Survey crews map fields, quarries and power lines with cameras and scanners of up to 3 kg. They need a battery-electric hexacopter that travels in an estate car, goes together by hand and flies in light rain. The payload must be shielded from rotor vibration, while the inertial navigation unit must keep its alignment with the airframe. People near the rotors need a way to stop them that doesn't depend on the autopilot.

The maker is a small metal and plastics workshop. It can't lay up composite laminates, and no mould may cost more than a few thousand euros.

| Need | Target or limit |
|---|---|
| Volume | 50 a year |
| Rotor circle | 1,500 mm between opposite rotors |
| Payload | 3 kg, four M4 on a 120 mm square; 12 V, 3 A through an 8-pin GX16 plug |
| Room below the payload's mounting face | 250 mm high; 150 mm wide at the top, 400 mm wide from 100 mm down |
| Mass ready to fly, without payload | 10.5 kg |
| Hover with payload | 0.38 h (23 min) at 1,440 W |
| Supply | 44.4 V nominal, to suit the crews' chargers |
| Lasting lift | 1.5 times all-up weight |
| Largest piece, taken apart by hand | 750 x 750 x 600 mm |
| Level touchdown, fully loaded | 1 m/s without bending anything |
| Rotor-speed vibration reaching a 3 kg payload | at most a fifth |
| Navigation unit | 30 x 46 x 24 mm, two M3 fixings 38 mm apart |
| Weather | light rain, in flight and parked |
| Emergency stop | independent of the autopilot; a broken wire must not stop the rotors in flight |
| Build cost, without batteries and navigation unit | €5,000 |

**Design reasoning**

## What the payload and the hover time ask

At the target mass the aircraft takes off at 13.5 kg. I can't use laminate, so I expect metal to cost weight. My estimate is 12.6 kg empty and 15.6 kg loaded, and I size everything for that: 153 N, or 25.5 N a rotor.

The load cases are:
- 90 N of thrust on one motor, its most
- a level touchdown at 1 m/s
- 3 kg hanging from the mount

## The main choices

| Question | Options | Choice and reason |
|---|---|---|
| Propeller, with axes 750 mm apart | 24, 26 or 28 inch | 26 inch (660 mm) leaves 90 mm between discs. 28 inch leaves 39 mm. 24 inch needs about 8% more hover power (26/24). |
| Breaking down | folding or plug-in arms | Plug-in. An arm reaches 441 mm from its joint to the rotor axis. Folded down it hits the ground, 367 mm below; folded sideways it passes the next joint, 309 mm away. |
| What carries the arms | plastic shell or metal frame | Frame. Moist nylon has about 1 GPa, so a 61 x 2.5 mm stub has a sixth of the bending stiffness of a 33.5 x 1.25 mm aluminium spar. |
| Motor drives | in the hull or at the motors | At the motors. Each joint then passes two power contacts, not three phases, and the heat leaves in the rotor's wash. |
| Legs | straight or bowed | Bowed. Straight legs between the same ends leave about 320 mm of width 100 mm below the mount; 400 is asked. |

## A rotor and its pod

Thrust and torque rise together, so hover takes 2.9 x 25.5/90 = 0.82 N m. The 130 rpm/V motor gives 1.45 N m without end at 20 A, and 2.9 N m for seconds at 40 A. It drives the propeller directly and runs on two 688 bearings.

The pod has a ledge. The motor plate is screwed up against its underside, so thrust presses the plate home and doesn't pull on the plate's own screws. Ledge and plate roof a dry bay, 60 mm wide, for the drive board. Rain and cooling air pass down a duct on each side. The bay's aluminium cover is also the heat sink.

## Thrust goes round the shell

Each arm socket runs on through its stub as a spar, into a root block screwed between two 1.5 mm decks. At the block's outer end the spar sees 90 x 602 mm = 54 N m, or 55 MPa. The decks lie 71.5 mm apart and take the moment as a pull and a push of about 770 N.

The arm is a 36 x 1 mm tube. Beside its spigot it sees 39 MPa, and about three times that at the edge of the drain hole. 6061-T6 yields near 275 MPa.

The joint is a 32 mm spigot, 41 mm deep, with a hand-turned M42 x 1.5 collar. The spigot takes the bending, and six turns draw it home. The collar is captive, so undoing it also pushes the plug out. The key points up on clockwise arms and down on the others, so an arm can't go where its rotor would turn the wrong way.

## Soft for the camera, hard for the navigation unit

The payload plate lies on four silicone balls, 20 N/mm together. With 3 kg it sinks 1.5 mm and swings at √(20,000/3)/2π = 13 Hz. Hover is about 2,400 rpm, 40 Hz, of which 1/((40/13)² − 1) = 12% gets through. Each ball's hanger has a 14 mm flange that can't pass the plate's 11 mm hole, so a torn ball doesn't drop the camera.

The navigation unit is bolted straight to the floor deck. The autopilot gets a small tray on gel mounts.

## Legs that give, up to a point

The legs are 14 x 2 mm tube in 7075, which yields near 500 MPa. The lever from skid to socket mouth is 203 mm and the section modulus 199 mm³, so a leg yields at 500 x 199/203 = 490 N. I estimate 400 N a leg at 1 m/s.

## Supply, wiring and the stop line

Two 22.2 V, 16 Ah packs in series give 44.4 V and 710 Wh. Each has a 100 A fuse and AWG6 leads. The distribution board gives every arm its own 30 A fuse, so a short in one leaves five rotors running. It also feeds two separate 5 V supplies for the autopilot, a third for the radio receiver alone, and the payload's 12 V.

AWG12 leads and four signal wires run inside each arm to blind-mate contacts that float 0.25 mm, so they carry no bending.

The arming button, or the radio receiver's own kill output, grounds a stop line that turns off every drive's gate supply. A broken wire leaves the line ungrounded, so the rotors keep turning.

## How 50 a year get made

| Pieces | Material | Process, and what it asks of the shape |
|---|---|---|
| Hull | PA6 | rotomoulded: an even 2.5 mm wall, round corners, draft both ways; openings routed |
| Dome | ASA | thermoformed from sheet |
| Decks, belly, payload and motor plates, tray | 6061-T6 | laser-cut flat |
| Pod cover | 5052-H32 | laser-cut and bent |
| Arm sockets, spigots, collars, propeller adapters, clamp plates | 6061-T6 | turned; sockets, collars and adapters also milled |
| Root blocks, leg sockets, tees | 6061-T6 | milled |
| Arms; legs | 6061-T6; 7075-T6 tube | rolled to one radius each |
| Skids | 7075-T6 tube | sawn and cross-drilled |
| Pods, mast, cap, contact carriers | PA12 | powder-printed, no tool |
| Light lens | clear resin | printed |
| Boards | FR4 | reflowed |

An injection tool for the hull would break the mould limit and load 50 aircraft a year with its cost. A rotomould is cheaper, and the skin needs no great accuracy because the frame sets the geometry.

I buy motors, propellers, batteries, draw latches, contacts, isolators, radios and the autopilot.

## Building and opening it

1. The floor deck, with its root blocks, goes through the 302 mm hatch and is bonded in. The belly plate is bonded underneath.
2. The spars are pushed through the stubs into the blocks, bonded and pinned.
3. The hull is the jig for the landing gear: the legs hang loose in their sockets while tees and skids are bonded, and are pinched last.
4. Electronics go in, then the battery deck, gasket and payload mount.
5. The arms are built on the bench and plugged in; propellers, batteries and dome follow.

Three latches free the dome for a battery change. With the batteries out, twelve screws free the deck over the electronics.

## Check against the brief

| Target | Verdict |
|---|---|
| 50 a year | not shown: only hull and dome need moulds, and both have still to be quoted against the limit of a few thousand euros each |
| 1,500 mm rotor circle | met: 2 x 750 mm |
| Payload interface and supply | met: four M4 posts on a 120 mm square; a 12 V, 3 A converter feeds an 8-pin GX16 socket good for 4 A |
| Room below | met: 298 mm high (250 asked), about 180 mm between leg sockets (150), about 470 mm between legs 100 mm down (400) |
| 10.5 kg | missed: about 12.6 kg estimated |
| 0.38 h at 1,440 W | missed: 1,440 x (15.6/13.5)^1.5 = 1,790 W; 80% of 710 Wh lasts about 19 min |
| 44.4 V | met: 2 x 22.2 V |
| Lift 1.5 times weight | to be tested: rated torque gives 6 x 45/153 = 1.76 |
| Largest piece | met: body 644 x 630 x 539 mm, within 750 x 750 x 600; an arm is 660 mm wide across its propeller and 530 mm long |
| Touchdown at 1 m/s | to be tested |
| A fifth of the vibration | to be tested: 12% worked |
| Navigation unit | met: 30 x 46 x 24 mm, on two M3 studs 38 mm apart in the floor deck |
| Light rain | to be tested |
| Independent stop | met: a broken wire stops nothing, and neither the button nor the radio kill needs the autopilot. The button sits under the belly, between the rotors, so the radio kill has to work from outside them. Fed through the autopilot, the receiver would lose it with that supply. It draws 0.5 W, or 0.1 A, from its own 5 V converter on the distribution board, so the pilot can stop the rotors even with the autopilot dead |
| €5,000 | not costed; the rotomoulded hull, flat plates, one tube for all arms and bought motors serve it, but parts and labour have to be priced before release |

The specification keeps 10.5 kg, 1,440 W and 0.38 h as the aim. The shortfall is the price of aluminium and nylon. At 12.6 kg empty, 1,440 W carries only 13.5 − 12.6 = 0.9 kg of payload. So I ask the buyer: will 12.6 kg and 19 min with 3 kg do, or should larger packs, under a taller dome, win back the time at still more mass?

These other weak spots stay open:
- A landing at 2 m/s would bend the legs. The brief asks for 1 m/s; if the buyer expects harder landings, the legs need a larger tube.
- The motors have no shaft seals and rely on varnished windings. If the rain test harms them, sealed motors must take their place.
- There is no main contactor; the battery plugs, under the dome, are the isolator. I have to ask the buyer whether crews need one within reach from outside.

The gravest comes last: the dome latches have no safety catch, and a dome lost in flight can hit a rotor or someone below. They must give way to draw latches with a catch. The catch's release, the bail's reach and the screw holes in hull and dome have still to be worked out.

The model that follows still has the plain latches. Its release waits for the new ones, the tests, the mould quotes and the costing, and for the buyer's answers.

design.py (build123d, millimetres) builds the pieces and their assembly, and ends with product, the parts list, where each made piece names the folder of its shop programs. Its other words: bodies: what moves as one, the first standing still; joins: how the copies of a body hold; joints: a tree, each at 0 in the pose drawn; after: joints that move first; holds_by: the pair that keeps a setting, or hand, or load; followers: pushed along until they touch; order: each copy with the way it comes from, and how far; show: about six seconds of the product at work; comes_out: pulls right out; pushed: stays until it is moved on; bends: pressed aside as the other moves; in_place: wound, tied or threaded where it sits; carries: the load of its use; yearly: how many are made in a year; spec: the ratings, loads, sizes and flows of such a product; drives: what moves each axis; tools: tool points with their payload; balances: it walks, flies, swims or balances; harnesses: wires and cables with their ends, holds and runs, cut to length. Part 1 of 3:

FILE: design.py
import functools
import math

from build123d import *


# Layout: x forward between the blue arms. Rotors are numbered as the autopilot's hexa X.
ROTOR_R = 750
ARM_Z = 367
ARMS = {1: -90, 2: 90, 3: 30, 4: -150, 5: -30, 6: 150}  # bearing of each arm
BLADES = {1: 169, 2: 170, 3: 130, 4: 121, 5: 45, 6: 74}
CLOCKWISE = (1, 3, 6)
BLUE = (3, 5)
MAST_ARM, AERIAL_ARM = 6, 1

# Hull
HULL_WALL = 2.5
BELLY_Z, SHELF_Z, LIP_Z = 328, 419.5, 427.5
HULL_SIDE = [(149, BELLY_Z), (170, BELLY_Z), (179, 336), (177.5, 360), (176, 385), (174.1, 415)]  # control points of the flank
HULL_RIM = [(173.9, SHELF_Z), (167.8, SHELF_Z), (164.8, LIP_Z), (0, LIP_Z)]  # shelf, and the lip that carries the gasket
HATCH_R = 151
STUB_END, STUB_D, STUB_BLEND = 294, 43, 14
STUB_SIDE = [(277, STUB_D / 2), (259, STUB_D / 2), (246, 30.5), (140, 30.5)]  # control points of the taper
STUB_BORE, STUB_BORE_DEPTH = 38.5, 30
PAD_D, PAD_R, PAD_Z = 27, 253, 399  # mast seats on the front and rear stubs
SIDE_PAD_R, SIDE_PAD_Z = 206, 402  # those on the side stubs stand further in
TAIL_X, TAIL_D, TAIL_LOW, TAIL_TOP = -204, 28, 338, 400
TAIL_WEB, TAIL_BLEND = [(TAIL_X, 22, 42), (-160, 52, 58)], 9  # x, wide, high
TAIL_RECESS_Z, TAIL_RECESS_H, TAIL_RECESS_DEPTH = 362, 8, 0.9
SEAT_PITCH, SPOT_D, SPOT_DEPTH = 14, 2.5, 0.75  # each free seat has two drill spots for a mast's screws
JACK_R, JACK_Z, JACK_HOLE = 250, 340, 6.5  # hole for an SMA bulkhead jack
STUB_AERIAL_R, STUB_AERIAL_D, STUB_AERIAL_Z, STUB_AERIAL_L = 176, 7, 341, 43
LENS_HOLE = 18.5
OUTLET_AT, OUTLET_HOLE = (116, 22), 16.2  # GX16 payload socket
BUTTON_AT, BUTTON_HOLE = (116, -22), 7.2  # arming button in the belly
VENT_AT, VENT_D = (-120, 0), 5  # drain and barometer vent

# Dome
DOME_R, DOME_Z, DOME_H, DOME_WALL = 172.5, SHELF_Z + 0.1, 119.5, 1.5  # the rim seats on the shelf, with their two coats of paint between
DOME_SPHERE = (DOME_R**2 + DOME_H**2) / (2 * DOME_H)
DOME_CENTRE = DOME_Z + DOME_H - DOME_SPHERE
GASKET, GASKET_AT, GASKET_LEAN = (4, 6), (168.3, 423.9), 20.5  # foam tape at its free size; the dome squeezes it by 30%
LATCHES = {1: -120, 2: 120, 3: 0}
LATCH_R, LATCH_Z, LATCH_LEAN = 174.4, 411, 3.3
LATCH_PIVOT_H, LATCH_HOLES, LATCH_W, LATCH_L = 6.2, (-10, -21), 15, 28
BAIL_PIVOT, BAIL_W, BAIL_WIRE = (-6, 0, 6.4), 22, 2
BAIL_PRELOAD = 0.2  # the free bail is so much too short for its hook
KEEPER_ANGLE, KEEPER_PITCH, KEEPER_SEAT = 30.5, 14, (-8, 0, 4.5)  # seat: where the bail's wire lies in the hook

# Arm coupling, in distances from the hull's centre. Each socket runs on through its stub as a spar, into a root block between the two decks.
SOCKET_IN, SOCKET_STEP, SOCKET_FACE, SOCKET_D = 113, 260, 309, 38.2
SPAR_D, SPAR_BORE, SOCKET_NECK_D, SOCKET_SEAT_L = 33.5, 31, 35, 18
THREAD_D, THREAD_PITCH, THREAD_END, SOCKET_NOSE_D = 42, 1.5, 307, 39.6  # M42 x 1.5
THREAD_ALLOWANCE = 0.12  # on each part's pitch diameter: the middle of 6H and 6g
SPIGOT_D, SPIGOT_PLAY, SPIGOT_BORE, SPIGOT_WAIST = 32, 0.06, 29, 27  # the socket's bore is 32 H7
SPIGOT_NOSE, SPIGOT_STEP, FLANGE_BACK, SPIGOT_TAIL = 268, 286, 314, 345
FLANGE_D, SPIGOT_TAIL_D = 40, 33.7
SEAL_X, SEAL_W, SEAL_ROOT, SEAL_CORD = 296.4, 2.2, 40, 1.5  # an O-ring behind the socket's thread seals in the collar's plain mouth
DRAG_BORE, DRAG_GROOVE_D, DRAG_W = 33.5, 36.2, 2  # an O-ring in the collar's lip seals and drags on the spigot, so that it can't shake loose
KEY_X, KEY_D, KEY_L, KEY_SLOT, PIN_PRESS = 301, 3, 6, 3.1, 0.02
STUB_PIN_X, ARM_PIN_X, PIN_HOLE, PIN_ANGLES = 283, 334, 2.8, (45, 135, 225, 315)
COLLAR_IN, COLLAR_OUT, COLLAR_D, COLLAR_END_D = 294.5, 317.8, 48.5, 46
COLLAR_BAND, COLLAR_FLUTES, FLUTE_D, FLUTE_DEPTH = 16, 20, 6, 0.9
COLLAR_MOUTH_L, COLLAR_THREAD_L, COLLAR_RELIEF, COLLAR_BORE = 3.5, 13, 42.4, 34  # captive between flange and tube, so that it also draws the plug
PRINT_PLAY = 0.5
CARRIER_L, CARRIER_HOLE, SPRING_PIN, SPRING_PIN_L = 6, 2.8, 2.5, 8  # a cross pin clocks and holds each contact carrier
CONTACT_BODY, CONTACT_FLANGE, CONTACT_KEY = (12, 17, 10), 2, 3  # a snap-in blind-mate pair, with two corners cut off as its key
CONTACT_FLOAT, CONTACT_BARB, CONTACT_PITCH, SIGNAL_PITCH = 0.25, 0.8, 7.2, 2.6  # each half floats so far to every side
SHROUD_L = SPIGOT_STEP - SOCKET_STEP - 2 * (CARRIER_L + CONTACT_FLANGE) - 2  # it ends inside the spigot's nose
POWER_ROW, SIGNAL_ROW = -1.5, 3.6  # contacts away from the key and toward it

# Arm
ARM_D, ARM_WALL = 36, 1
ARM_ROOT, ARM_ROOT_L, ARM_BEND_R, ARM_BEND, ARM_TIP_L = 318, 28, 800, 22.5, 49
DRAIN_X = 348  # lets condensation out
MITRE_STOCK = 9  # the outer end is cut upright, which clocks the pod

# Pod, in heights above its bottom. Ledge and motor plate roof a dry bay for the drive; rain and cooling air pass down a duct on each side.
POD_Z, POD_H = 420, 60  # a piece of its own, bonded and screwed into the arm
POD_R, POD_GIRTH = 48.1, 29.4
POD_SIDE = [[(39.5, 0), (44.1, 3.6), (46.9, 12), (47.8, 21), (POD_R, POD_GIRTH)], [(POD_R, POD_GIRTH), (47.5, 44), (46.1, 55), (44.9, POD_H)]]
POD_ROOM = [[(38, 1.6), (43.1, 4.5), (45.7, 12.3), (46.6, 21), (46.9, POD_GIRTH)], [(46.9, POD_GIRTH), (46.3, 44), (44.9, 55), (43.7, POD_H)]]
POD_NECK_L, POD_NECK_BORE, POD_SPIGOT_D, POD_BLEND = 36, 28, 33.6, 5
POD_SCREW_AT, POD_SCREW_ANGLES = 20, (35, -35)  # under the tube, so far from its end
BAY_W, BAY_WALL, LEDGE_T, RIB_Y, RIB_T, BULKHEAD_T, LEAD_SLOT = 60, 1.3, 3, 15, 3, 1.5, 12.6
INSERT_D, INSERT_L, INSERT_BOSS = 4, 4, (8, 6)
COVER_D, COVER_T, COVER_HOLES, COVER_BOSS_D, COVER_BOSS_H = 75.4, 1.5, (67, 20), 6, 7
PLATE_TOP, PLATE_T, PLATE_HOLES = 34, 2, (42, 49)  # thrust presses the plate up against the ledge
PLATE_Z = PLATE_TOP - PLATE_T
DRIVE_BOARD, DRIVE_CORNER_R, DRIVE_HOLES, DRIVE_STANDOFF, BOARD_T = (60, 59), 12, (52, 38), 10, 1.6
DRIVE_Z = PLATE_TOP - DRIVE_STANDOFF
FET_Y, FET_H, BRIDGE_PITCH = 22, 1, 13  # the row of six transistors
SUPPLY_MOUTH, PHASE_MOUTH, SIGNAL_SOCKET = -24, 16, (-23.5, 11.5)  # the drive's three sockets
THERMAL_PAD, THERMAL_PAD_T, THERMAL_GAP = (3 * BRIDGE_PITCH + 1, 9), 1.5, 1.1  # between the transistors and the cover's lip
COVER_LIP_Z, COVER_LIP_Y = DRIVE_Z - BOARD_T - FET_H - THERMAL_GAP, BAY_W / 2 - 0.4

# Motor and propeller
MOTOR_Z = POD_Z + PLATE_TOP
BELL_D, MOTOR_H = 79, 28
MOTOR_BASE_D, MOTOR_BASE_T, MOTOR_PCD = 54, 5.5, 36  # four M4
STATOR_D, STATOR_Z, STATOR_H, MOTOR_TUBE_D, MOTOR_SHAFT = 70, 10, 10, 22, 8
BEARING_ZS = (3, 17)
ADAPTER_D, ADAPTER_H, PILOT_D, PILOT_H, BELL_PCD = 28, 8, 12, 8.5, 20  # four M3 on the bell
SINK_D, SINK_DEPTH, DRIVE_PIN_D, DRIVE_PIN_L = 6, 4, 3, 14
BELL_PILOT_D, BELL_PILOT_H, BELL_PILOT_PLAY = 12, 2, 0.02  # a boss on the bell centres the adapter in its 12 H7 recess
HUB_D, HUB_H = 32, 9
CLAMP_D, CLAMP_T, CLAMP_HOLE = 28, 3, 8.5
# Blade: radius, leading edge y and z, trailing edge y and z, thickness, camber
BLADE = [(4, 14, 0, -14, 0, 8.4, 0), (24, 13.5, 0.8, -13.5, -0.8, 8, 0), (46, 18, 3.2, -16, -3.4, 7, 0.6), (70, 23, 5, -23, -7.8, 6, 1.5),
         (95, 25, 5.5, -30, -11, 5.2, 2), (122, 25, 5.6, -32, -11.4, 4.6, 2.2), (160, 23, 5.6, -29, -7.8, 3.9, 2), (210, 20, 5.8, -24, -3.4, 3.1, 1.7),
         (260, 17, 6, -19, 0.2, 2.4, 1.3), (298, 14, 6.4, -15, 2.6, 1.9, 1), (319, 10, 6.6, -12.5, 4, 1.4, 0.6), (330, 1, 6.4, -11, 5, 1, 0.2)]

# Mast
MAST_TOP, CAP_D, CAP_Z, CAP_WALL, CAP_SCREW_Z = 478, 78, 458, 1.6, 462
MAST_WALL, MAST_FOOT, MAST_HOLE = 2, 4, 5
RIVET_NUT_D, RIVET_NUT_HEAD, RIVET_NUT_L = 5, (7, 0.8), 8  # two M3 rivet nuts hold the mast, and their heads clock it
GNSS_Z, GNSS_D, GNSS_HOLES_R = 464, 58, 25

SHEET, THICK_SHEET = 1.5, 2
FLOOR_Z, FLOOR_R = BELLY_Z + HULL_WALL, 149
FLOOR_TOP, UNDER_Z = FLOOR_Z + SHEET, BELLY_Z - SHEET
ROOT_L, ROOT_D, ROOT_W, ROOT_BLEND, ROOT_PLAY = 35, 37.5, 8, 5, 0.05  # a sleeve with a fin to each deck
ROOT_H = ARM_Z - FLOOR_TOP
ROOT_NOTCH, ROOT_NOTCH_Z, ROOT_SCREWS, ROOT_PIN_X = 11, 21.5, (15.5, 30.5), 5.5  # the notch clears a leg's nut
DECK_Z, DECK_FLAT, DECK_WAIST = ARM_Z + ROOT_H, 124, 110
DECK_TOP = DECK_Z + SHEET
PAYLOAD_SQUARE, PAYLOAD_POST_L = 120, 20  # four M4 for the payload, on posts that reach past the isolators
# The plate lies on four hollow balls that hang under the belly: 20 N/mm in all, so 3 kg sinks 1.5 and swings at 13 Hz
ISOLATORS, ISOLATOR_D, ISOLATOR_H, ISOLATOR_HOLE, ISOLATOR_LIP = (68, 116), 18, 14, 11, 14
HANGER_D, HANGER_L, ISOLATOR_GRIP = 5, 22, 0.3  # each ball's foot grips its sleeve

SKID_D, SKID_L, SKID_Y, SKID_WALL = 10, 630, 305, 1.5
SLEEVE_D = 20
SKID_Z = SLEEVE_D / 2
TEE_X, TEE_D, TEE_L, TEE_STEM_D, TEE_H, TEE_FLOOR, TEE_PIN = 113, 18, 32, 17.6, 32, 8, 2.5
SLEEVE_L = SKID_L / 2 - TEE_X - TEE_L / 2
LEG_D, LEG_WALL, LEG_BEND_R, LEG_TOP_L = 14, 2, 285, 30
LEG_SPLAY, LEG_LEAN, LEG_TURN, LEG_SLOPE = 9.5, 8, 11, 20  # at the foot: inward, toward the middle, about itself; at the top: below level
GLUE_PLAY = 0.2
BRACKET_DROP, BRACKET_GRIP, BRACKET_W, BRACKET_FLANGE_W, BRACKET_FLANGE_T = 9, 26, 19, 38, 3
BRACKET_BACK, BRACKET_TAIL, BRACKET_CHIN, BRACKET_ROOT_R = -7, -21, -13.5, 3.5
BRACKET_BOLTS, BRACKET_BORE = [(7, -14), (7, 14), (-15.5, 0)], 14.1
PINCH_AT, SLIT_W, SLIT_TOP = (20, -10), 1.5, -4  # along and across the bore

# Electrics
POWER_Z, POWER_T, POWER_FLAT, POWER_CORNER, POWER_HOLES_R = FLOOR_Z + 8, 2, 78, 20, 50
POWER_TOP = POWER_Z + POWER_T
FEED_R, SIGNAL_R = 62, 72  # each arm's two sockets on the power board
POWER_TAIL, TAIL_HOLE, TERMINAL, LUG_T = (96, 64), (-74, -11), (12, 12, 6), 1.5
TERMINAL_PITCH, TERMINAL_HOLE = 4.435, 1.85  # nine pins each, as sold
TERMINALS = [(-87, y) for y in (23.25, 7.75, -7.75, -23.25)]
PORT_ROW_X, OUTLET_PLUG_X = 64, 78
TRAY_POST_L, DAMPER_H, TRAY = 15, 10, (96, 60)
TRAY_Z = POWER_TOP + TRAY_POST_L + DAMPER_H
AUTOPILOT, AUTOPILOT_Z = (76, 44, 16), TRAY_Z + SHEET
INERTIAL, INERTIAL_AT, INERTIAL_FOOT, INERTIAL_FOOT_T, INERTIAL_PITCH = (30, 46, 24), Rot(0, 0, 30) * Pos(0, 123, FLOOR_TOP), 45, 3, 38
RADIO, RADIO_AT = (28, 44, 11), (-52, -106)
RECEIVER, RECEIVER_AT = (20, 36, 8), (48, -104)
BATTERY, BATTERY_PAD_T, DIVIDER = (190, 77, 65), 2, (176, 58, 2)
BATTERY_Y, PACKS_W = (BATTERY[1] + DIVIDER[2]) / 2, 2 * BATTERY[1] + DIVIDER[2]
BATTERY_Z = DECK_TOP + BATTERY_PAD_T
BATTERY_SOCKET_H, BATTERY_PITCH = 26, 13
STRAP_X, STRAP_W, STRAP_T = 50, 20, 1.5
LIGHT_D, LENS_D, LENS_FLANGE, LENS_DEPTH = 17, 18, 24, 7

ON_FACE = (Align.CENTER, Align.CENTER, Align.MIN)
UNDER_FACE = (Align.CENTER, Align.CENTER, Align.MAX)
FLIP = Rot(180, 0, 0)
CORNERS = [(1, 1), (-1, 1), (1, -1), (-1, -1)]


def sin(angle):
    return math.sin(math.radians(angle))


def cos(angle):
    return math.cos(math.radians(angle))


def polar(radius, angle):
    return radius * cos(angle), radius * sin(angle)


def grid(size):
    return [(sx * size[0] / 2, sy * size[1] / 2) for sx, sy in CORNERS]


def point(place, x=0, y=0, z=0):
    return [round(v, 3) for v in (place * Pos(x, y, z)).position]


def way(place, x=0, y=0, z=0):
    return [round(v, 6) for v in (place * Pos(x, y, z)).position - place.position]


def on_arm(n):
    return Rot(0, 0, ARMS[n])


def along_arm(n, x=0):
    """z outward along the stub, y up."""
    return on_arm(n) * Plane((x, 0, ARM_Z), x_dir=(0, 1, 0), z_dir=(1, 0, 0)).location


def keyed(n, x=0):
    """As along_arm, with x toward the key: up on clockwise arms and down on the others, so that they can't be exchanged."""
    return along_arm(n, x) * Rot(0, 0, 90 if n in CLOCKWISE else -90)


def radial(angle, radius, z=0):
    """z outward from the axis."""
    return Rot(0, 0, angle) * Pos(radius, 0, z) * Rot(0, 90, 0)


def in_pod(n, z=0):
    return on_arm(n) * Pos(ROTOR_R, 0, POD_Z + z)


def on_motor(n, z=0):
    return in_pod(n, MOTOR_Z - POD_Z + z)


def on_rotor(n, z=0):
    return on_motor(n, z) * Rot(0, 0, BLADES[n] - ARMS[n])


# The arm's outer end, z along the tube
ARM_TIP = Pos(ARM_ROOT + ARM_ROOT_L + ARM_BEND_R * sin(ARM_BEND), 0, ARM_Z + ARM_BEND_R * (1 - cos(ARM_BEND))) * Rot(0, 90 - ARM_BEND, 0) * Pos(0, 0, ARM_TIP_L)
POD_NECK = Pos(-ROTOR_R, 0, -POD_Z) * ARM_TIP
POD_SCREWS = [radial(a, ARM_D / 2, -POD_SCREW_AT) for a in POD_SCREW_ANGLES]
POD_INSERTS = [place * Pos(0, 0, (POD_SPIGOT_D - ARM_D) / 2 - 0.2) for place in POD_SCREWS]
MAST = on_arm(MAST_ARM) * Pos(PAD_R, 0, 0)
SEATS = {n: on_arm(n) * (Pos(SIDE_PAD_R, 0, SIDE_PAD_Z) if abs(ARMS[n]) == 90 else Pos(PAD_R, 0, PAD_Z)) for n in ARMS}
MAST_NUTS = [SEATS[MAST_ARM] * Pos(0, s * SEAT_PITCH / 2) for s in (1, -1)]
SEAT_SPOTS = [seat * Pos(0, s * SEAT_PITCH / 2) for seat in (Pos(TAIL_X, 0, TAIL_TOP), *(SEATS[n] for n in ARMS if n != MAST_ARM)) for s in (1, -1)]
JACK = on_arm(AERIAL_ARM) * Pos(JACK_R, 0, JACK_Z)
BUTTON = Pos(*BUTTON_AT, FLOOR_Z) * FLIP
STUB_AERIAL = on_arm(AERIAL_ARM) * Pos(STUB_AERIAL_R, 0, STUB_AERIAL_Z)

# The front latch: x up the wall, z out of it
LATCH = Pos(LATCH_R, 0, LATCH_Z) * Rot(0, 90 - LATCH_LEAN, 0) * Rot(0, 0, 180)
KEEPER = Pos(0, 0, DOME_CENTRE) * Rot(0, 90 - KEEPER_ANGLE, 0) * Pos(0, 0, DOME_SPHERE) * Rot(0, 0, 180)
BAIL_REACH = (LATCH.inverse() * KEEPER * Pos(KEEPER_SEAT)).position - Vector(BAIL_PIVOT)
BAIL = LATCH * Pos(BAIL_PIVOT) * Rot(0, -math.degrees(math.atan2(BAIL_REACH.Z, BAIL_REACH.X)), 0)
LATCH_SCREWS = [Rot(0, 0, a) * LATCH * Pos(x, 0, 0) for a in LATCHES.values() for x in LATCH_HOLES]
KEEPER_SCREWS = [Rot(0, 0, a) * KEEPER * Pos(0, s * KEEPER_PITCH / 2, 0) for a in LATCHES.values() for s in (1, -1)]


def on_skid(sy):
    return Pos(0, sy * SKID_Y, SKID_Z) * Rot(sy * LEG_SPLAY, 0, 0)


def at_foot(sx, sy):
    """z up the leg, x the way that it bends."""
    return on_skid(sy) * Pos(sx * TEE_X, 0, 0) * Rot(0, -sx * LEG_LEAN, 0) * Pos(0, 0, TEE_FLOOR) * Rot(0, 0, sy * (sx * LEG_TURN - 90))


# The leg bends until it has its slope, and is as long as the belly's height asks
FOOT = at_foot(1, 1)
RISE_ALONG, RISE_ACROSS = way(FOOT, z=1)[2], way(FOOT, x=1)[2]
LEG_BEND = math.degrees(math.acos(sin(LEG_SLOPE) / math.hypot(RISE_ALONG, RISE_ACROSS)) + math.atan2(RISE_ACROSS, RISE_ALONG))
LEG_FOOT_L = (UNDER_Z - BRACKET_DROP - FOOT.position.Z - LEG_TOP_L * sin(LEG_SLOPE) - RISE_ACROSS * LEG_BEND_R * (1 - cos(LEG_BEND))) / RISE_ALONG - LEG_BEND_R * sin(LEG_BEND)
LEG_TOP = Pos(LEG_BEND_R * (1 - cos(LEG_BEND)), 0, LEG_FOOT_L + LEG_BEND_R * sin(LEG_BEND)) * Rot(0, LEG_BEND, 0) * Pos(0, 0, LEG_TOP_L)


def at_bracket(sx, sy):
    """Under the belly plate, above the leg's end, x outward."""
    top = at_foot(sx, sy) * LEG_TOP
    x, y, _ = way(top, z=-1)
    return Pos(top.position.X, top.position.Y, UNDER_Z) * Rot(0, 0, math.degrees(math.atan2(y, x)))


BRACKETS = [at_bracket(*corner) for corner in CORNERS]
BRACKET_AXIS = Pos(0, 0, -BRACKET_DROP) * Rot(0, LEG_SLOPE, 0)  # x along the bore, from its floor
BRACKET_SIDE = [(BRACKET_TAIL, 0), (BRACKET_GRIP / cos(LEG_SLOPE) + BRACKET_DROP * sin(LEG_SLOPE) / cos(LEG_SLOPE), 0),
                *(tuple(point(BRACKET_AXIS, u, 0, v)[::2]) for u, v in ((BRACKET_GRIP, BRACKET_CHIN), (14, BRACKET_CHIN))),
                (BRACKET_BACK, -17), (BRACKET_BACK, -BRACKET_FLANGE_T), (BRACKET_TAIL, -BRACKET_FLANGE_T)]
TEES = [on_skid(sy) * Pos(sx * TEE_X, 0, 0) * Rot(0, 0, 90 + 90 * sx) for sx, sy in CORNERS]
LEG_BOLTS = [tuple(point(place, x, y)[:2]) for place in BRACKETS for x, y in BRACKET_BOLTS]
ROOT_HOLES = [polar(SOCKET_IN + x, a) for a in ARMS.values() for x in ROOT_SCREWS]
POWER_HOLES = [TAIL_HOLE, *(polar(POWER_HOLES_R, a) for a in ARMS.values())]
BOARD_SCREWS, TRAY_HOLES = POWER_HOLES[:3], POWER_HOLES[3:]
MOTOR_HOLES = [polar(MOTOR_PCD / 2, 45 + 90 * k) for k in range(4)]
BELL_HOLES = [polar(BELL_PCD / 2, 45 + 90 * k) for k in range(4)]
HUB_HOLES = [polar(BELL_PCD / 2, 90 * k) for k in range(4)]
DRIVE_PINS = HUB_HOLES[::2]
INERTIAL_STUDS = [tuple(point(INERTIAL_AT, s * INERTIAL_PITCH / 2)[:2]) for s in (1, -1)]
# The autopilot's JST GH sockets: the side that they face, how far along it, pins
PORTS = {"power 1": (0, 15, 6), "motors": (0, 0, 10), "power 2": (0, -15, 6), "satellite": (180, -13, 7), "light": (180, 4, 4),
         "inertial": (90, 22, 4), "payload": (90, -28, 6), "radio": (-90, -24, 4), "receiver": (-90, 24, 4)}


def at_port(name):
    side, along, _ = PORTS[name]
    return Rot(0, 0, side) * Pos(AUTOPILOT[abs(side) == 90] / 2, along, 8)


def gh_width(pins):
    return 1.25 * pins + 1.8


def inside(curve, wall, count):
    """Points that lie a wall's thickness to the left of a curve."""
    return [curve @ (k / count) + (curve % (k / count)).rotate(Axis.Z, 90) * wall for k in range(count + 1)]


def stub_body(wall, end):
    points = inside(Edge.make_bezier(*STUB_SIDE), wall, 12)
    with BuildPart() as stub:
        with BuildSketch(Plane((0, 0, ARM_Z), x_dir=(1, 0, 0), z_dir=(0, 1, 0))):
            with BuildLine():
                Spline(*points)
                Polyline(points[-1], (points[-1].X, 0), (end, 0), (end, points[0].Y), points[0])
            make_face()
        revolve(axis=Axis((0, 0, ARM_Z), (1, 0, 0)))
    return stub.part


@functools.cache
def hull_body(wall, stub_end):
    """The closed shape as it leaves the mould; with a wall, the room inside it."""
    side = inside(Edge.make_bezier(*HULL_SIDE), wall, 20)
    corners = [Vector(p) for p in (HULL_SIDE[-1], *HULL_RIM)]
    normals = [(b - a).normalized().rotate(Axis.Z, 90) for a, b in zip(corners, corners[1:])]
    rim = [p + (a + b) * (wall / (1 + a.dot(b))) for p, a, b in zip(corners[1:], normals, [*normals[1:], normals[-1]])]
    edge, root = max(2 - wall, 0.3), 1.5 + wall
    stub = stub_body(wall, stub_end - wall)
    with BuildPart() as hull:
        with BuildSketch(Plane.XZ):
            with BuildLine():
                Spline(*side)
                FilletPolyline(side[-1], *rim, radius=[edge, root, edge])
                Polyline(rim[-1], (0, side[0].Y), side[0])
            make_face()
        revolve(axis=Axis.Z)
        with Locations(*[on_arm(n) for n in ARMS]):
            add(stub)
        fillet(hull.edges(Select.NEW), STUB_BLEND + wall)
        for x, wide, high in TAIL_WEB:  # the swell that carries the tail boss
            with BuildSketch(Plane.YZ.offset(x)), Locations((0, ARM_Z)):
                Ellipse(wide / 2 - wall, high / 2 - wall)
        loft(ruled=True)
        fillet(hull.edges(Select.NEW), TAIL_BLEND + wall)
        with BuildSketch(Plane((TAIL_X, 0, 0), x_dir=(-1, 0, 0), z_dir=(0, 1, 0))) as tail:  # drafted both ways from the parting
            r = TAIL_D / 2 - wall
            with BuildLine():
                flank = ThreePointArc((r - 0.7, TAIL_LOW + wall), (r, ARM_Z), (r - 0.9, TAIL_TOP - wall))
                Polyline(flank @ 1, (0, TAIL_TOP - wall), (0, TAIL_LOW + wall), flank @ 0)
            make_face()
            fillet(tail.vertices().filter_by(lambda v: v.X > 1), edge)
        revolve(axis=Axis((TAIL_X, 0, 0), (0, 0, 1)))
        for seat in SEATS.values():
            with Locations(seat * Pos(0, 0, -wall)):
                Cone(PAD_D / 2 + 0.6 - wall, PAD_D / 2 - 0.4 - wall, 18, align=UNDER_FACE)
            fillet(hull.edges(Select.NEW), root)
            if not wall:
                fillet(hull.faces().filter_by(Plane.XY).sort_by_distance(seat.position)[0].edges(), 1.5)
        with Locations(JACK * Pos(0, 0, wall)):  # flat seat for the aerial's jack
            Cone(8 - wall * 2 / 3, 13 - wall * 2 / 3, 12, align=ON_FACE)
    return hull.part


def make_hull():
    skin, room = hull_body(0, STUB_END), hull_body(HULL_WALL, STUB_END + 10)
    with BuildPart() as hull:
        add(skin)
        add(room, mode=Mode.SUBTRACT)
        with Locations((0, 0, LIP_Z)):
            Cylinder(HATCH_R, 3 * HULL_WALL, mode=Mode.SUBTRACT)
        with Locations(*[along_arm(n, STUB_END) for n in ARMS]):
            Cylinder(STUB_BORE / 2, 2 * STUB_BORE_DEPTH, mode=Mode.SUBTRACT)
        for d, places in HULL_HOLES:
            with Locations(*places):
                Cylinder(d / 2, 14, mode=Mode.SUBTRACT)
        with Locations(*SEAT_SPOTS):
            Cone(0, SPOT_D, 2 * SPOT_DEPTH, mode=Mode.SUBTRACT)
        with Locations((TAIL_X - TAIL_D / 2, 0, TAIL_RECESS_Z)):
            Box(2 * TAIL_RECESS_DEPTH, TAIL_D, TAIL_RECESS_H, align=ON_FACE, mode=Mode.SUBTRACT)
    return hull.part


STUB_PINS = [along_arm(n, STUB_PIN_X) * radial(a, STUB_D / 2) for n in ARMS for a in PIN_ANGLES]
BELLY_HOLES = [(4.5, LEG_BOLTS), (3.4, grid(ISOLATORS)), (OUTLET_HOLE, [OUTLET_AT]), (VENT_D, [VENT_AT])]
# Drilled from outside: diameter, and places with z out of the wall
HULL_HOLES = [(PIN_HOLE, STUB_PINS), (3.4, LATCH_SCREWS), (MAST_HOLE, [SEATS[MAST_ARM]]), (RIVET_NUT_D, MAST_NUTS), (JACK_HOLE, [JACK * FLIP]),
              (STUB_AERIAL_D + GLUE_PLAY, [STUB_AERIAL * Pos(0, 0, -5) * FLIP]), (LENS_HOLE, [Pos(TAIL_X, 0, TAIL_LOW) * FLIP]), (BUTTON_HOLE, [BUTTON * Pos(0, 0, HULL_WALL)]),
              *((d, [Pos(x, y, BELLY_Z) * FLIP for x, y in places]) for d, places in (*BELLY_HOLES, (9, ROOT_HOLES)))]


def dome_body(wall, skirt=0):
    with BuildPart() as body:
        with Locations((0, 0, DOME_CENTRE - DOME_Z)):
            Sphere(DOME_SPHERE - wall, rotation=(0, 0, 60))
        split(bisect_by=Plane.XY.offset(-skirt))
    return body.part


def make_dome():
    skin, room = dome_body(0), dome_body(DOME_WALL)
    with BuildPart() as dome:
        add(skin)
        add(room, mode=Mode.SUBTRACT)
        with Locations(*[Pos(0, 0, -DOME_Z) * place for place in KEEPER_SCREWS]):
            Cylinder(1.7, 10, mode=Mode.SUBTRACT)
    return dome.part


def ring(outside, bore, height):
    with BuildPart() as part:
        with BuildSketch():
            Circle(outside / 2)
            Circle(bore / 2, mode=Mode.SUBTRACT)
        extrude(amount=height)
    return part.part


def make_gasket():
    with BuildPart() as gasket:
        with BuildSketch(Plane.XZ), Locations(GASKET_AT):
            Rectangle(*GASKET, rotation=GASKET_LEAN)
        revolve(axis=Axis.Z)
    return gasket.part


def make_floor_deck():
    with BuildPart() as deck:  # the frame's lower plate
        with BuildSketch():
            Circle(FLOOR_R)
            Circle(41, mode=Mode.SUBTRACT)
            with Locations((74, 0), (0, 86), (0, -86), polar(110, 66)):
                Circle(24, mode=Mode.SUBTRACT)
            with Locations(*grid((126, 100)), (-76, 14), (-118, 24), (-118, -24), BUTTON_AT):
                Circle(15, mode=Mode.SUBTRACT)
            for d, places in ((5.4, LEG_BOLTS), (4.2, grid(ISOLATORS) + POWER_HOLES + ROOT_HOLES), (3, INERTIAL_STUDS), *BELLY_HOLES[2:]):
                with Locations(*places):
                    Circle(d / 2, mode=Mode.SUBTRACT)
        extrude(amount=SHEET)
    return deck.part


def root_outline():
    with BuildSketch() as outline:
        Circle(ROOT_D / 2)
        Rectangle(2 * ROOT_H, ROOT_W)
        fillet(outline.vertices().filter_by(lambda v: abs(v.X) < ROOT_D / 2), ROOT_BLEND)
    return outline.sketch


def make_root_block():
    """z outward along the spar, x up."""
    with BuildPart() as block:
        extrude(root_outline(), amount=ROOT_L)
        with PolarLocations(ROOT_NOTCH_Z, 2):
            Box(ROOT_H, ROOT_D, 2 * ROOT_NOTCH, align=(Align.MIN, Align.CENTER, Align.CENTER), mode=Mode.SUBTRACT)
        Hole((SPAR_D + ROOT_PLAY) / 2)
        chamfer(block.edges(Select.LAST).filter_by(GeomType.CIRCLE).sort_by(Axis.Z)[-1], 0.5)
        with Locations(*[radial(a, ROOT_H, z) for a in (0, 180) for z in ROOT_SCREWS]):
            Hole(2, 10)  # M4
        with Locations(radial(0, ROOT_NOTCH_Z, ROOT_PIN_X)):
            Hole(SPRING_PIN / 2, 8)
    return block.part


def make_belly_plate():
    with BuildPart() as plate:
        with BuildSketch() as outline:
            Rectangle(240, 220)
            Circle(158, mode=Mode.INTERSECT)
            with Locations((125, 0), (-125, 0)):
                RectangleRounded(50, 80, 12, mode=Mode.SUBTRACT)
            fillet(outline.vertices().filter_by(lambda v: abs(v.X) > 119 or abs(v.Y) > 109), 4)
            RectangleRounded(124, 92, 20, mode=Mode.SUBTRACT)
            with Locations((0, 83), (0, -83)):
                SlotOverall(120, 24, mode=Mode.SUBTRACT)
            for d, places in BELLY_HOLES[:2]:
                with Locations(*places):
                    Circle(d / 2, mode=Mode.SUBTRACT)
        extrude(amount=SHEET)
    return plate.part


def make_payload_plate():
    with BuildPart() as plate:
        with BuildSketch():
            RectangleRounded(PAYLOAD_SQUARE + 16, PAYLOAD_SQUARE + 16, 8)
            RectangleRounded(104, 92, 16, mode=Mode.SUBTRACT)
            with GridLocations(PAYLOAD_SQUARE, PAYLOAD_SQUARE, 2, 2):
                Circle(2.25, mode=Mode.SUBTRACT)
            with Locations(*grid(ISOLATORS)):
                Circle(ISOLATOR_HOLE / 2, mode=Mode.SUBTRACT)
        extrude(amount=THICK_SHEET)
    return plate.part


def make_battery_deck():
    with BuildPart() as deck:  # the frame's upper plate
        with BuildSketch():
            RegularPolygon(DECK_FLAT, 6, major_radius=False, rotation=30)
            with PolarLocations(DECK_WAIST + 160, 6):
                Circle(160, mode=Mode.SUBTRACT)
            with PolarLocations(SOCKET_IN + ROOT_L - 15, 6, 30):
                RectangleRounded(32, 24, 8)
            with GridLocations(60, 2 * BATTERY_Y, 3, 2):
                RectangleRounded(46, 54, 10, mode=Mode.SUBTRACT)
            with PolarLocations(98, 2, 90):
                Circle(16, mode=Mode.SUBTRACT)
            with GridLocations(2 * STRAP_X, PACKS_W + 3, 2, 2):
                SlotOverall(STRAP_W + 4, 3, mode=Mode.SUBTRACT)
            with Locations(*ROOT_HOLES):
                Circle(2.1, mode=Mode.SUBTRACT)
        extrude(amount=SHEET)
    return deck.part


def make_battery_pad():
    with BuildPart() as pad:
        with BuildSketch():
            RectangleRounded(186, 150, 8)
            with GridLocations(60, 2 * BATTERY_Y, 3, 2):
                RectangleRounded(46, 54, 10, mode=Mode.SUBTRACT)
        extrude(amount=BATTERY_PAD_T)
    return pad.part


def make_battery_divider():
    with BuildPart() as divider:
        with BuildSketch():
            RectangleRounded(*DIVIDER[:2], 6)
        extrude(amount=DIVIDER[2])
    return divider.part


def make_autopilot_tray():
    with BuildPart() as tray:
        with BuildSketch():
            RectangleRounded(*TRAY, 5)
            with GridLocations(34, 0, 2, 1):
                RectangleRounded(26, 26, 5, mode=Mode.SUBTRACT)
            with Locations(*TRAY_HOLES):
                Circle(1.7, mode=Mode.SUBTRACT)
        extrude(amount=SHEET)
    return tray.part


def make_power_board():
    with BuildPart() as board:
        with BuildSketch() as outline:
            RegularPolygon(POWER_FLAT, 6, major_radius=False)
            fillet(outline.vertices(), POWER_CORNER)
            Rectangle(*POWER_TAIL, align=(Align.MAX, Align.CENTER))
            fillet(outline.vertices().filter_by(lambda v: abs(abs(v.Y) - POWER_TAIL[1] / 2) < 0.01), 3)
            with Locations(*POWER_HOLES):
                Circle(1.6, mode=Mode.SUBTRACT)
            with Locations(*TERMINALS), GridLocations(TERMINAL_PITCH, TERMINAL_PITCH, 3, 3):
                Circle(TERMINAL_HOLE / 2, mode=Mode.SUBTRACT)
        extrude(amount=POWER_T)
    return board.part


def make_battery_terminal():
    with BuildPart() as terminal:
        Box(*TERMINAL, align=ON_FACE)
        Hole(2.5)  # M5
    return terminal.part


def make_drive_board():
    with BuildPart() as board:
        with BuildSketch():
            RectangleRounded(*DRIVE_BOARD, DRIVE_CORNER_R)
            with Locations(*grid(DRIVE_HOLES)):
                Circle(1.6, mode=Mode.SUBTRACT)
        extrude(amount=BOARD_T)
    return board.part


def make_light_board():
    with BuildPart() as board:
        Cylinder(LIGHT_D / 2, BOARD_T, align=ON_FACE)
    return board.part


def make_light_lens():
    with BuildPart() as lens:
        Cylinder(LENS_FLANGE / 2, 3, align=UNDER_FACE)
        fillet(lens.edges().sort_by(Axis.Z)[0], 2)
        Cylinder(LENS_D / 2, LENS_DEPTH, align=ON_FACE)
        chamfer(lens.edges().sort_by(Axis.Z)[-1], 0.4)
        Cylinder(LENS_D / 2 - 1.8, LENS_DEPTH, align=ON_FACE, mode=Mode.SUBTRACT)
    return lens.part


# Turned outlines as (diameter, z), z along the arm from the faces that meet
SOCKET_SHANK = [(d, x - SOCKET_FACE) for d, x in [(SPAR_D - 1, SOCKET_IN), (SPAR_D, SOCKET_IN + 1), (SPAR_D, SOCKET_STEP - 6), (SOCKET_NECK_D, SOCKET_STEP - 2),
                                                  (SOCKET_NECK_D, STUB_END - SOCKET_SEAT_L - 3), (SOCKET_D, STUB_END - SOCKET_SEAT_L), (SOCKET_D, STUB_END), (THREAD_D, STUB_END)]]
SOCKET_HEAD = [(THREAD_D, THREAD_END - SOCKET_FACE - 1), (SOCKET_NOSE_D, THREAD_END - SOCKET_FACE), (SOCKET_NOSE_D, -0.6), (SOCKET_NOSE_D - 1.2, 0)]
SOCKET_INSIDE = [(SPIGOT_D + 1.2, 0), (SPIGOT_D, -1.5), (SPIGOT_D, SOCKET_STEP - SOCKET_FACE), (SPAR_BORE, SOCKET_STEP - SOCKET_FACE), (SPAR_BORE, SOCKET_IN - SOCKET_FACE)]
SPIGOT_FRONT = [(SPIGOT_D - 1.2, SPIGOT_NOSE - SOCKET_FACE), (SPIGOT_D - SPIGOT_PLAY, SPIGOT_NOSE - SOCKET_FACE + 1), (SPIGOT_D - SPIGOT_PLAY, 0), (FLANGE_D, 0)]
SPIGOT_BACK = [(FLANGE_D, FLANGE_BACK - SOCKET_FACE), (SPIGOT_TAIL_D, FLANGE_BACK - SOCKET_FACE), (SPIGOT_TAIL_D, SPIGOT_TAIL - SOCKET_FACE - 1), (SPIGOT_TAIL_D - 1.2, SPIGOT_TAIL - SOCKET_FACE)]
SPIGOT_INSIDE = [(SPIGOT_BORE + 1.2, SPIGOT_TAIL - SOCKET_FACE), (SPIGOT_BORE, SPIGOT_TAIL - SOCKET_FACE - 0.6), (SPIGOT_BORE, 2), (SPIGOT_WAIST, 0),
                 (SPIGOT_WAIST, SPIGOT_STEP - SOCKET_FACE), (SPIGOT_BORE, SPIGOT_STEP - SOCKET_FACE), (SPIGOT_BORE, SPIGOT_NOSE - SOCKET_FACE)]
# Cross holes for the spring pins; the spar's goes through both walls, as sockets are fitted key up or key down
SOCKET_PINS = [radial(0, SOCKET_NECK_D / 2, SOCKET_STEP + CARRIER_L / 2 - SOCKET_FACE), *(radial(a, SPAR_D / 2, SOCKET_IN + ROOT_PIN_X - SOCKET_FACE) for a in (0, 180))]
SPIGOT_PIN = radial(0, SPIGOT_D / 2, SPIGOT_STEP - CARRIER_L / 2 - SOCKET_FACE)
# The collar's z counts from its threaded mouth
COLLAR_L, COLLAR_LIP = COLLAR_OUT - COLLAR_IN, FLANGE_BACK - COLLAR_IN
BAND_FROM, DRAG_Z = (COLLAR_L - COLLAR_BAND) / 2, (COLLAR_LIP + COLLAR_L) / 2
COLLAR_OUTSIDE = [(COLLAR_END_D - 1, 0), (COLLAR_END_D, 0.5), (COLLAR_END_D, BAND_FROM), (COLLAR_D, BAND_FROM + 1), (COLLAR_D, COLLAR_L - BAND_FROM - 1),
                  (COLLAR_END_D, COLLAR_L - BAND_FROM), (COLLAR_END_D, COLLAR_L - 1.5), (COLLAR_END_D - 3, COLLAR_L)]
COLLAR_INSIDE = [(COLLAR_BORE, COLLAR_L), (COLLAR_BORE, COLLAR_LIP), (COLLAR_RELIEF, COLLAR_LIP), (COLLAR_RELIEF, COLLAR_THREAD_L), (THREAD_D, COLLAR_THREAD_L),
                 (THREAD_D, COLLAR_MOUTH_L), (COLLAR_RELIEF, COLLAR_MOUTH_L), (COLLAR_RELIEF, 1), (COLLAR_RELIEF + 1, 0)]
ADAPTER_OUTSIDE = [(ADAPTER_D, 0), (ADAPTER_D, ADAPTER_H - 0.4), (ADAPTER_D - 0.8, ADAPTER_H), (PILOT_D - 0.05, ADAPTER_H), (PILOT_D - 0.05, ADAPTER_H + PILOT_H - 0.5), (PILOT_D - 1, ADAPTER_H + PILOT_H)]
ADAPTER_RECESS = [(8, BELL_PILOT_H + 0.3), (BELL_PILOT_D, BELL_PILOT_H + 0.3), (BELL_PILOT_D, 0.3), (BELL_PILOT_D + 0.6, 0)]
CLAMP_OUTSIDE = [(CLAMP_D, 0), (CLAMP_D, CLAMP_T - 1.2), (CLAMP_D - 5, CLAMP_T)]


def half_section(outline):
    with BuildSketch(Plane.XZ) as section:
        with BuildLine():
            Polyline(*[(d / 2, z) for d, z in outline], close=True)
        make_face()
    return section.sketch


def make_arm_socket():
    with BuildPart() as socket:
        revolve(half_section(SOCKET_SHANK + SOCKET_HEAD + SOCKET_INSIDE), Axis.Z)
        with BuildSketch(Plane.XZ):  # O-ring groove
            with Locations((SEAL_ROOT / 2, SEAL_X - SOCKET_FACE)):
                Rectangle(3, SEAL_W, align=(Align.MIN, Align.CENTER))
        revolve(axis=Axis.Z, mode=Mode.SUBTRACT)
        with Locations(*SOCKET_PINS):
            Hole(SPRING_PIN / 2, 5)
        with BuildSketch(Plane.YZ):  # key slot
            SlotCenterToCenter(2 * (SOCKET_FACE - KEY_X + 1), KEY_SLOT, rotation=90)
        extrude(amount=THREAD_D, mode=Mode.SUBTRACT)
        with Locations(*[radial(a, SOCKET_D / 2, STUB_PIN_X - SOCKET_FACE) for a in PIN_ANGLES]):
            Hole(1.25, 5)  # M2.5
    return socket.part


def make_arm_spigot():
    with BuildPart() as spigot:
        revolve(half_section(SPIGOT_FRONT + SPIGOT_BACK + SPIGOT_INSIDE), Axis.Z)
        with Locations(SPIGOT_PIN):
            Hole(SPRING_PIN / 2, 5)
        with Locations(radial(0, SPIGOT_D / 2, KEY_X - SOCKET_FACE)):
            Hole((KEY_D - PIN_PRESS) / 2, 5)
        with Locations(*[radial(a, SPIGOT_TAIL_D / 2, ARM_PIN_X - SOCKET_FACE) for a in PIN_ANGLES]):
            Hole(1.25, 5)  # M2.5
    return spigot.part


def make_collar():
    with BuildPart() as collar:
        revolve(half_section(COLLAR_OUTSIDE + COLLAR_INSIDE), Axis.Z)
        with Locations((0, 0, DRAG_Z)):  # drag ring's groove
            Cylinder(DRAG_GROOVE_D / 2, DRAG_W, mode=Mode.SUBTRACT)
        with BuildSketch():  # flutes between the ribs
            with PolarLocations((COLLAR_D + FLUTE_D) / 2 - FLUTE_DEPTH, COLLAR_FLUTES):
                Circle(FLUTE_D / 2)
        extrude(amount=COLLAR_L, mode=Mode.SUBTRACT)
    return collar.part


def contact_outline(grown=0):
    with BuildSketch() as outline:
        Rectangle(CONTACT_BODY[0] + 2 * grown, CONTACT_BODY[1] + 2 * grown)
        chamfer(outline.vertices().group_by(Axis.X)[-1], CONTACT_KEY + 0.6 * grown)
    return outline.sketch


def carrier(bore):
    """Its front lies on z = 0."""
    with BuildPart() as disc:
        Cylinder((bore - PRINT_PLAY) / 2, CARRIER_L, align=UNDER_FACE, rotation=(0, 0, 180))
        chamfer(disc.edges().sort_by(Axis.Z)[-1], 0.4)
        extrude(contact_outline(CONTACT_FLOAT), amount=-CARRIER_L, mode=Mode.SUBTRACT)
        with Locations(radial(0, bore / 2, -CARRIER_L / 2)):
            Hole(CARRIER_HOLE / 2, bore / 2)
    return disc.part


def make_contact_carrier():
    return carrier(SPIGOT_BORE)


def make_receptacle_carrier():
    return carrier(SPIGOT_D)


CONTACTS = [*((POWER_ROW, s * CONTACT_PITCH / 2, 4) for s in (-1, 1)), *((SIGNAL_ROW, (k - 1.5) * SIGNAL_PITCH, 1) for k in range(4))]  # x, y, diameter


def contact_housing():
    """What plug and receptacle share: a flange on z = 0, and behind it a body with two snap arms."""
    side = CONTACT_BODY[1] / 2
    with BuildPart() as housing:
        extrude(contact_outline(1.5), amount=CONTACT_FLANGE)
        extrude(contact_outline(), amount=-CONTACT_BODY[2])
        with Locations((-1, 0, 0)), PolarLocations(side, 2, 90):
            Box(4, 6, CONTACT_BODY[2], align=UNDER_FACE, mode=Mode.SUBTRACT)
        with BuildSketch(Plane.YZ.offset(-1)):
            Polygon((side, 0), (side - 1, 0), (side - 1, -CONTACT_BODY[2]), (side, -CONTACT_BODY[2]), (side + CONTACT_BARB, -CARRIER_L - 0.1), (side, -CARRIER_L - 0.1), align=None)
            mirror(about=Plane.YZ)
        extrude(amount=2.5, both=True)
    return housing.part


def make_arm_plug():
    housing = contact_housing()
    with BuildPart() as plug:
        extrude(contact_outline(1.5) - contact_outline(0.1), amount=CONTACT_FLANGE + SHROUD_L)
        add(housing)
        for x, y, d in CONTACTS:
            with Locations((x, y, CONTACT_FLANGE)):
                Cylinder(d / 2, SHROUD_L - 2, align=ON_FACE)
    return plug.part


def make_arm_receptacle():
    housing, face = contact_housing(), CONTACT_FLANGE + SHROUD_L + 1.5
    with BuildPart() as receptacle:  # its nose finds the shroud before the contacts meet
        extrude(contact_outline(), amount=face)
        chamfer(receptacle.edges().group_by(Axis.Z)[-1], 0.8)
        add(housing)
        for x, y, d in CONTACTS:
            with Locations((x, y, face)):
                CounterSinkHole(d / 2 + 0.03, d / 2 + 0.3, SHROUD_L, 90)
    return receptacle.part


def make_arm_tube():
    tip = Pos(-ARM_ROOT, 0, -ARM_Z) * ARM_TIP
    with BuildPart() as tube:
        with BuildLine() as path:
            root = Line((0, 0, 0), (ARM_ROOT_L, 0, 0))
            bow = TangentArc(root @ 1, (tip * Pos(0, 0, -ARM_TIP_L)).position, tangent=(1, 0, 0))
            Line(bow @ 1, (tip * Pos(0, 0, MITRE_STOCK)).position)
        with BuildSketch(Plane.YZ):
            Circle(ARM_D / 2)
            Circle(ARM_D / 2 - ARM_WALL, mode=Mode.SUBTRACT)
        sweep(path=path.wire())
        split(bisect_by=Plane.YZ.offset(tip.position.X), keep=Keep.BOTTOM)
        with Locations(*[Pos(ARM_PIN_X - ARM_ROOT, 0, 0) * Rot(a, 0, 0) for a in PIN_ANGLES[:2]]):
            Cylinder(PIN_HOLE / 2, 2 * ARM_D, mode=Mode.SUBTRACT)
        with Locations((DRAIN_X - ARM_ROOT, 0, 0)):
            Cylinder(PIN_HOLE / 2, ARM_D, align=UNDER_FACE, mode=Mode.SUBTRACT)
        with Locations(*[tip * place for place in POD_SCREWS]):
            Cylinder(1.6, 6, mode=Mode.SUBTRACT)
    return tube.part


def barrel(flanks, bottom, top):
    low, high = flanks[0][0], flanks[-1][-1]
    with BuildSketch(Plane.XZ) as section:
        with BuildLine():
            for flank in flanks:
                (Spline if len(flank) > 2 else Line)(*flank)
            Polyline(*dict.fromkeys([high, (high[0], top), (0, top), (0, bottom), (low[0], bottom), low]))
        make_face()
    return section.sketch

def make_pod():
    mitre, bay_end = Plane.YZ.offset(POD_NECK.position.X), DRIVE_BOARD[0] / 2 + 0.5
    outward = (Align.MIN, Align.CENTER, Align.MIN)
    with BuildPart() as fittings:
        with Locations((0, 0, COVER_T)):  # the bay's two walls and its ledge
            Box(2 * POD_R, BAY_W + 2 * BAY_WALL, PLATE_TOP + LEDGE_T - COVER_T, align=ON_FACE)
            Box(2 * POD_R, BAY_W, PLATE_TOP - COVER_T, align=ON_FACE, mode=Mode.SUBTRACT)
        with Locations(*[Pos(-bay_end, s * RIB_Y, COVER_T) * Rot(0, 0, 180) for s in (1, -1)]):  # ribs from neck to ledge
            Box(20, RIB_T, PLATE_TOP - COVER_T, align=outward)
        with BuildSketch(Plane.XY.offset(PLATE_TOP)):  # a thicker wall above the neck
            Rectangle(POD_R, ARM_D + 2 * POD_BLEND, align=(Align.MAX, Align.CENTER))
            Circle(BELL_D / 2 + 3, mode=Mode.SUBTRACT)
        extrude(amount=19)
        with Locations(*[Pos(-bay_end, s * (RIB_Y + BAY_W / 2) / 2, COVER_BOSS_H + 3) * Rot(0, 0, 180) for s in (1, -1)]):  # bulkheads from ribs to walls
            Box(BULKHEAD_T, BAY_W / 2 - RIB_Y, PLATE_TOP - COVER_BOSS_H - 3, align=outward)
        with BuildSketch(Plane.XY.offset(COVER_T)), GridLocations(COVER_HOLES[0] + 12, COVER_HOLES[1], 2, 2):  # bosses for the cover, which closes the box
            SlotCenterToCenter(12, COVER_BOSS_D)
        extrude(amount=COVER_BOSS_H)
        with Locations(*[(x, y, PLATE_TOP) for x, y in grid(PLATE_HOLES)]):
            Cylinder(INSERT_BOSS[0] / 2, INSERT_BOSS[1], align=ON_FACE)
            Cylinder(INSERT_D / 2, INSERT_L + 1, align=ON_FACE, mode=Mode.SUBTRACT)
        with BuildSketch(Plane.XY.offset(PLATE_TOP)):  # the motor's pilot, a gutter to each duct, and the slot for its leads
            Circle((MOTOR_BASE_D + PRINT_PLAY) / 2)
            Rectangle(8, 2 * POD_R)
            RectangleRounded(44, LEAD_SLOT, 4, align=(Align.MIN, Align.CENTER))
        extrude(amount=LEDGE_T, mode=Mode.SUBTRACT)
        revolve(barrel([[(r + 0.5, z) for r, z in flank] for flank in POD_ROOM], 0, POD_H), Axis.Z, mode=Mode.INTERSECT)
    with BuildPart() as spigot:
        with Locations(POD_NECK * Pos(0, 0, MITRE_STOCK)):
            Cylinder(POD_SPIGOT_D / 2, POD_NECK_L + MITRE_STOCK, align=UNDER_FACE)
        chamfer(spigot.edges().filter_by(GeomType.CIRCLE), 0.6)
        split(bisect_by=mitre, keep=Keep.BOTTOM)
    with BuildPart() as passage:  # for the loom: it opens into the bay only
        with Locations(POD_NECK):
            Cylinder(POD_NECK_BORE / 2, 2 * POD_NECK_L + 2)
        split(bisect_by=mitre.offset(6), keep=Keep.BOTTOM)
        with BuildSketch(mitre), Locations((0, PLATE_TOP - 1)):
            RectangleRounded(22, 21, 7, align=(Align.CENTER, Align.MAX))
        extrude(amount=12)
        with Locations(*[POD_NECK * place for place in POD_INSERTS]):
            Cylinder(INSERT_BOSS[0] / 2, INSERT_BOSS[1], align=UNDER_FACE, mode=Mode.SUBTRACT)
    with BuildPart() as pod:
        revolve(barrel(POD_SIDE, 0, POD_H), Axis.Z)
        with Locations(POD_NECK):
            Cylinder(ARM_D / 2, 44)
        fillet(pod.edges(Select.NEW), POD_BLEND)
        split(bisect_by=mitre)
        revolve(barrel(POD_ROOM, -1, POD_H + 1), Axis.Z, mode=Mode.SUBTRACT)
        add(spigot.part)
        add(fittings.part)
        add(passage.part, mode=Mode.SUBTRACT)
        with Locations(*[POD_NECK * place for place in POD_INSERTS]):
            Hole(INSERT_D / 2, INSERT_L + 1)
        with Locations(*grid(COVER_HOLES)):
            Hole(0.9, 10)
    return pod.part


def cover_outline():
    """The cover's flat, up to where its lip bends off."""
    with BuildSketch() as outline:
        Circle(COVER_D / 2)
        Rectangle(COVER_D, BAY_W + 2 * BAY_WALL, mode=Mode.INTERSECT)
        with Locations((0, 2 * COVER_T - COVER_LIP_Y)):
            Rectangle(COVER_D, 10, align=(Align.CENTER, Align.MAX), mode=Mode.SUBTRACT)
        Circle(1.5, mode=Mode.SUBTRACT)  # weep hole
        with Locations(*grid(COVER_HOLES)):
            Circle(1.25, mode=Mode.SUBTRACT)
    return outline.sketch


def make_pod_cover():
    with BuildPart() as cover:  # the drive's heat sink: its lip reaches up under all six transistors
        with BuildSketch(Plane.YZ):
            with Locations((0, COVER_LIP_Z / 2)):
                RectangleRounded(2 * COVER_LIP_Y, COVER_LIP_Z, 2 * COVER_T)
                RectangleRounded(2 * (COVER_LIP_Y - COVER_T), COVER_LIP_Z - 2 * COVER_T, COVER_T, mode=Mode.SUBTRACT)
            with Locations((THERMAL_PAD[1] / 2 - FET_Y, 0)):
                Rectangle(COVER_D, COVER_D, align=(Align.MIN, Align.CENTER), mode=Mode.SUBTRACT)
        extrude(amount=THERMAL_PAD[0] / 2, both=True)
        extrude(cover_outline(), amount=COVER_T)
    return cover.part


def make_motor_plate():
    with BuildPart() as plate:
        with BuildSketch():
            RectangleRounded(*DRIVE_BOARD, DRIVE_CORNER_R)
            for d, places in ((4.5, MOTOR_HOLES), (4.2, grid(DRIVE_HOLES)), (3.2, grid(PLATE_HOLES))):
                with Locations(*places):
                    Circle(d / 2, mode=Mode.SUBTRACT)
        extrude(amount=PLATE_T)
    return plate.part


def make_thermal_pad():
    with BuildPart() as pad:
        with BuildSketch():
            RectangleRounded(*THERMAL_PAD, 1)
        extrude(amount=THERMAL_PAD_T)
    return pad.part


def make_motor_base():
    with BuildPart() as base:
        Cylinder(MOTOR_BASE_D / 2, MOTOR_BASE_T, align=ON_FACE)
        with Locations(*[polar(MOTOR_BASE_D / 2, a) for a in (90, 180, 270)]):
            Hole(9)
        Cylinder(MOTOR_TUBE_D / 2, BEARING_ZS[1] + 5, align=ON_FACE)
        Hole(7.2)
        with Locations((0, 0, BEARING_ZS[0]), (0, 0, BEARING_ZS[1] + 5)):
            Cylinder(8, 10, mode=Mode.SUBTRACT)  # bearing seats
        with Locations(*MOTOR_HOLES):
            Hole(2)
    return base.part


def make_motor_stator():
    with BuildPart() as stator:  # 24 teeth on a spoked hub
        with BuildSketch(Plane.XY.offset(STATOR_Z)):
            Circle(STATOR_D / 2)
            Circle(STATOR_D / 2 - 1.5, mode=Mode.SUBTRACT)
            with PolarLocations(STATOR_D / 2, 24, 7.5):
                Rectangle(5, 1.8, mode=Mode.SUBTRACT)
            with PolarLocations(28.5, 24):
                Rectangle(11, 3)
            Circle(24.5)
            with PolarLocations(17.5, 6):
                Circle(4.5, mode=Mode.SUBTRACT)
            Circle(MOTOR_TUBE_D / 2, mode=Mode.SUBTRACT)
        extrude(amount=STATOR_H)
        with Locations((0, 0, STATOR_Z + STATOR_H / 2)), PolarLocations(29, 24):
            Box(8, 6, STATOR_H + 5)  # coils
    return stator.part


def make_motor_bell():
    top, can = MOTOR_H - 1, BELL_D - 4
    with BuildPart() as bell:
        revolve(half_section([(0, 0.8), (MOTOR_SHAFT, 0.8), (MOTOR_SHAFT, BEARING_ZS[0] - 0.8), (7, BEARING_ZS[0] - 0.8), (7, BEARING_ZS[0]), (MOTOR_SHAFT, BEARING_ZS[0]),
                              (MOTOR_SHAFT, BEARING_ZS[1] + 5), (10.4, BEARING_ZS[1] + 5), (10.4, 23), (ADAPTER_D, 23), (ADAPTER_D + 4, 24.5), (can, 24), (can, 7), (BELL_D, 7),
                              (BELL_D, top - 1.6), (BELL_D - 2, top - 0.6), (ADAPTER_D + 3, top + 0.4), (ADAPTER_D + 1, MOTOR_H), (0, MOTOR_H)]), Axis.Z)
        with Locations((0, 0, MOTOR_H)):  # pilot
            Cylinder((BELL_PILOT_D - BELL_PILOT_PLAY) / 2, BELL_PILOT_H, align=ON_FACE)
        chamfer(bell.edges().sort_by(Axis.Z)[-1], 0.3)
        with Locations((0, 0, STATOR_Z + STATOR_H / 2)), PolarLocations(STATOR_D / 2 + 1.7, 28):
            Box(2.4, 6.4, STATOR_H + 1)  # magnets
        with BuildSketch(Plane.XY.offset(23)):  # cooling holes
            with PolarLocations(27, 6, 30):
                SlotOverall(14, 8, rotation=90)
        extrude(amount=6, mode=Mode.SUBTRACT)
        with Locations(*[(x, y, MOTOR_H) for x, y in BELL_HOLES]):
            Hole(1.5, 6)
    return bell.part


def make_propeller_adapter():
    with BuildPart() as adapter:
        revolve(half_section([*ADAPTER_OUTSIDE, (8, ADAPTER_H + PILOT_H), *ADAPTER_RECESS]), Axis.Z)  # M8 through
        with Locations(*[(x, y, ADAPTER_H) for x, y in BELL_HOLES]):
            CounterBoreHole(1.6, SINK_D / 2, SINK_DEPTH)
        with Locations(*DRIVE_PINS):
            Hole((DRIVE_PIN_D - PIN_PRESS) / 2)
    return adapter.part


def make_clamp_plate():
    with BuildPart() as plate:
        revolve(half_section([*CLAMP_OUTSIDE, (CLAMP_HOLE, CLAMP_T), (CLAMP_HOLE, 0)]), Axis.Z)
    return plate.part


def aerofoil(radius, lead_y, lead_z, trail_y, trail_z, thick, camber):
    points = []
    for k in range(-8, 9):
        s = (1 - cos(22.5 * k)) / 2
        half = math.copysign(1.3 * thick * math.sqrt(s) * (1 - s) + 0.25 * s * s, k)
        points.append((lead_y + (trail_y - lead_y) * s, HUB_H / 2 + lead_z + (trail_z - lead_z) * s + 4 * camber * s * (1 - s) + half))
    with BuildSketch(Plane.YZ.offset(radius)) as section:
        with BuildLine():
            Spline(*points)
            Line(points[-1], points[0])
        make_face()
    return section.sketch.face()


@functools.cache
def make_propeller_ccw():
    with BuildPart() as blade:
        loft([aerofoil(*row) for row in BLADE])
    with BuildPart() as propeller:
        Cylinder(HUB_D / 2, HUB_H, align=ON_FACE, rotation=(0, 0, 90))
        with PolarLocations(0, 2):
            add(blade.part)
        Hole(PILOT_D / 2)
        Cone(PILOT_D / 2 + 0.6, PILOT_D / 2 - 0.4, 1, align=ON_FACE, mode=Mode.SUBTRACT)
        with Locations(*HUB_HOLES):  # four holes on a 20 circle, as sold
            Hole(1.6)
    return propeller.part
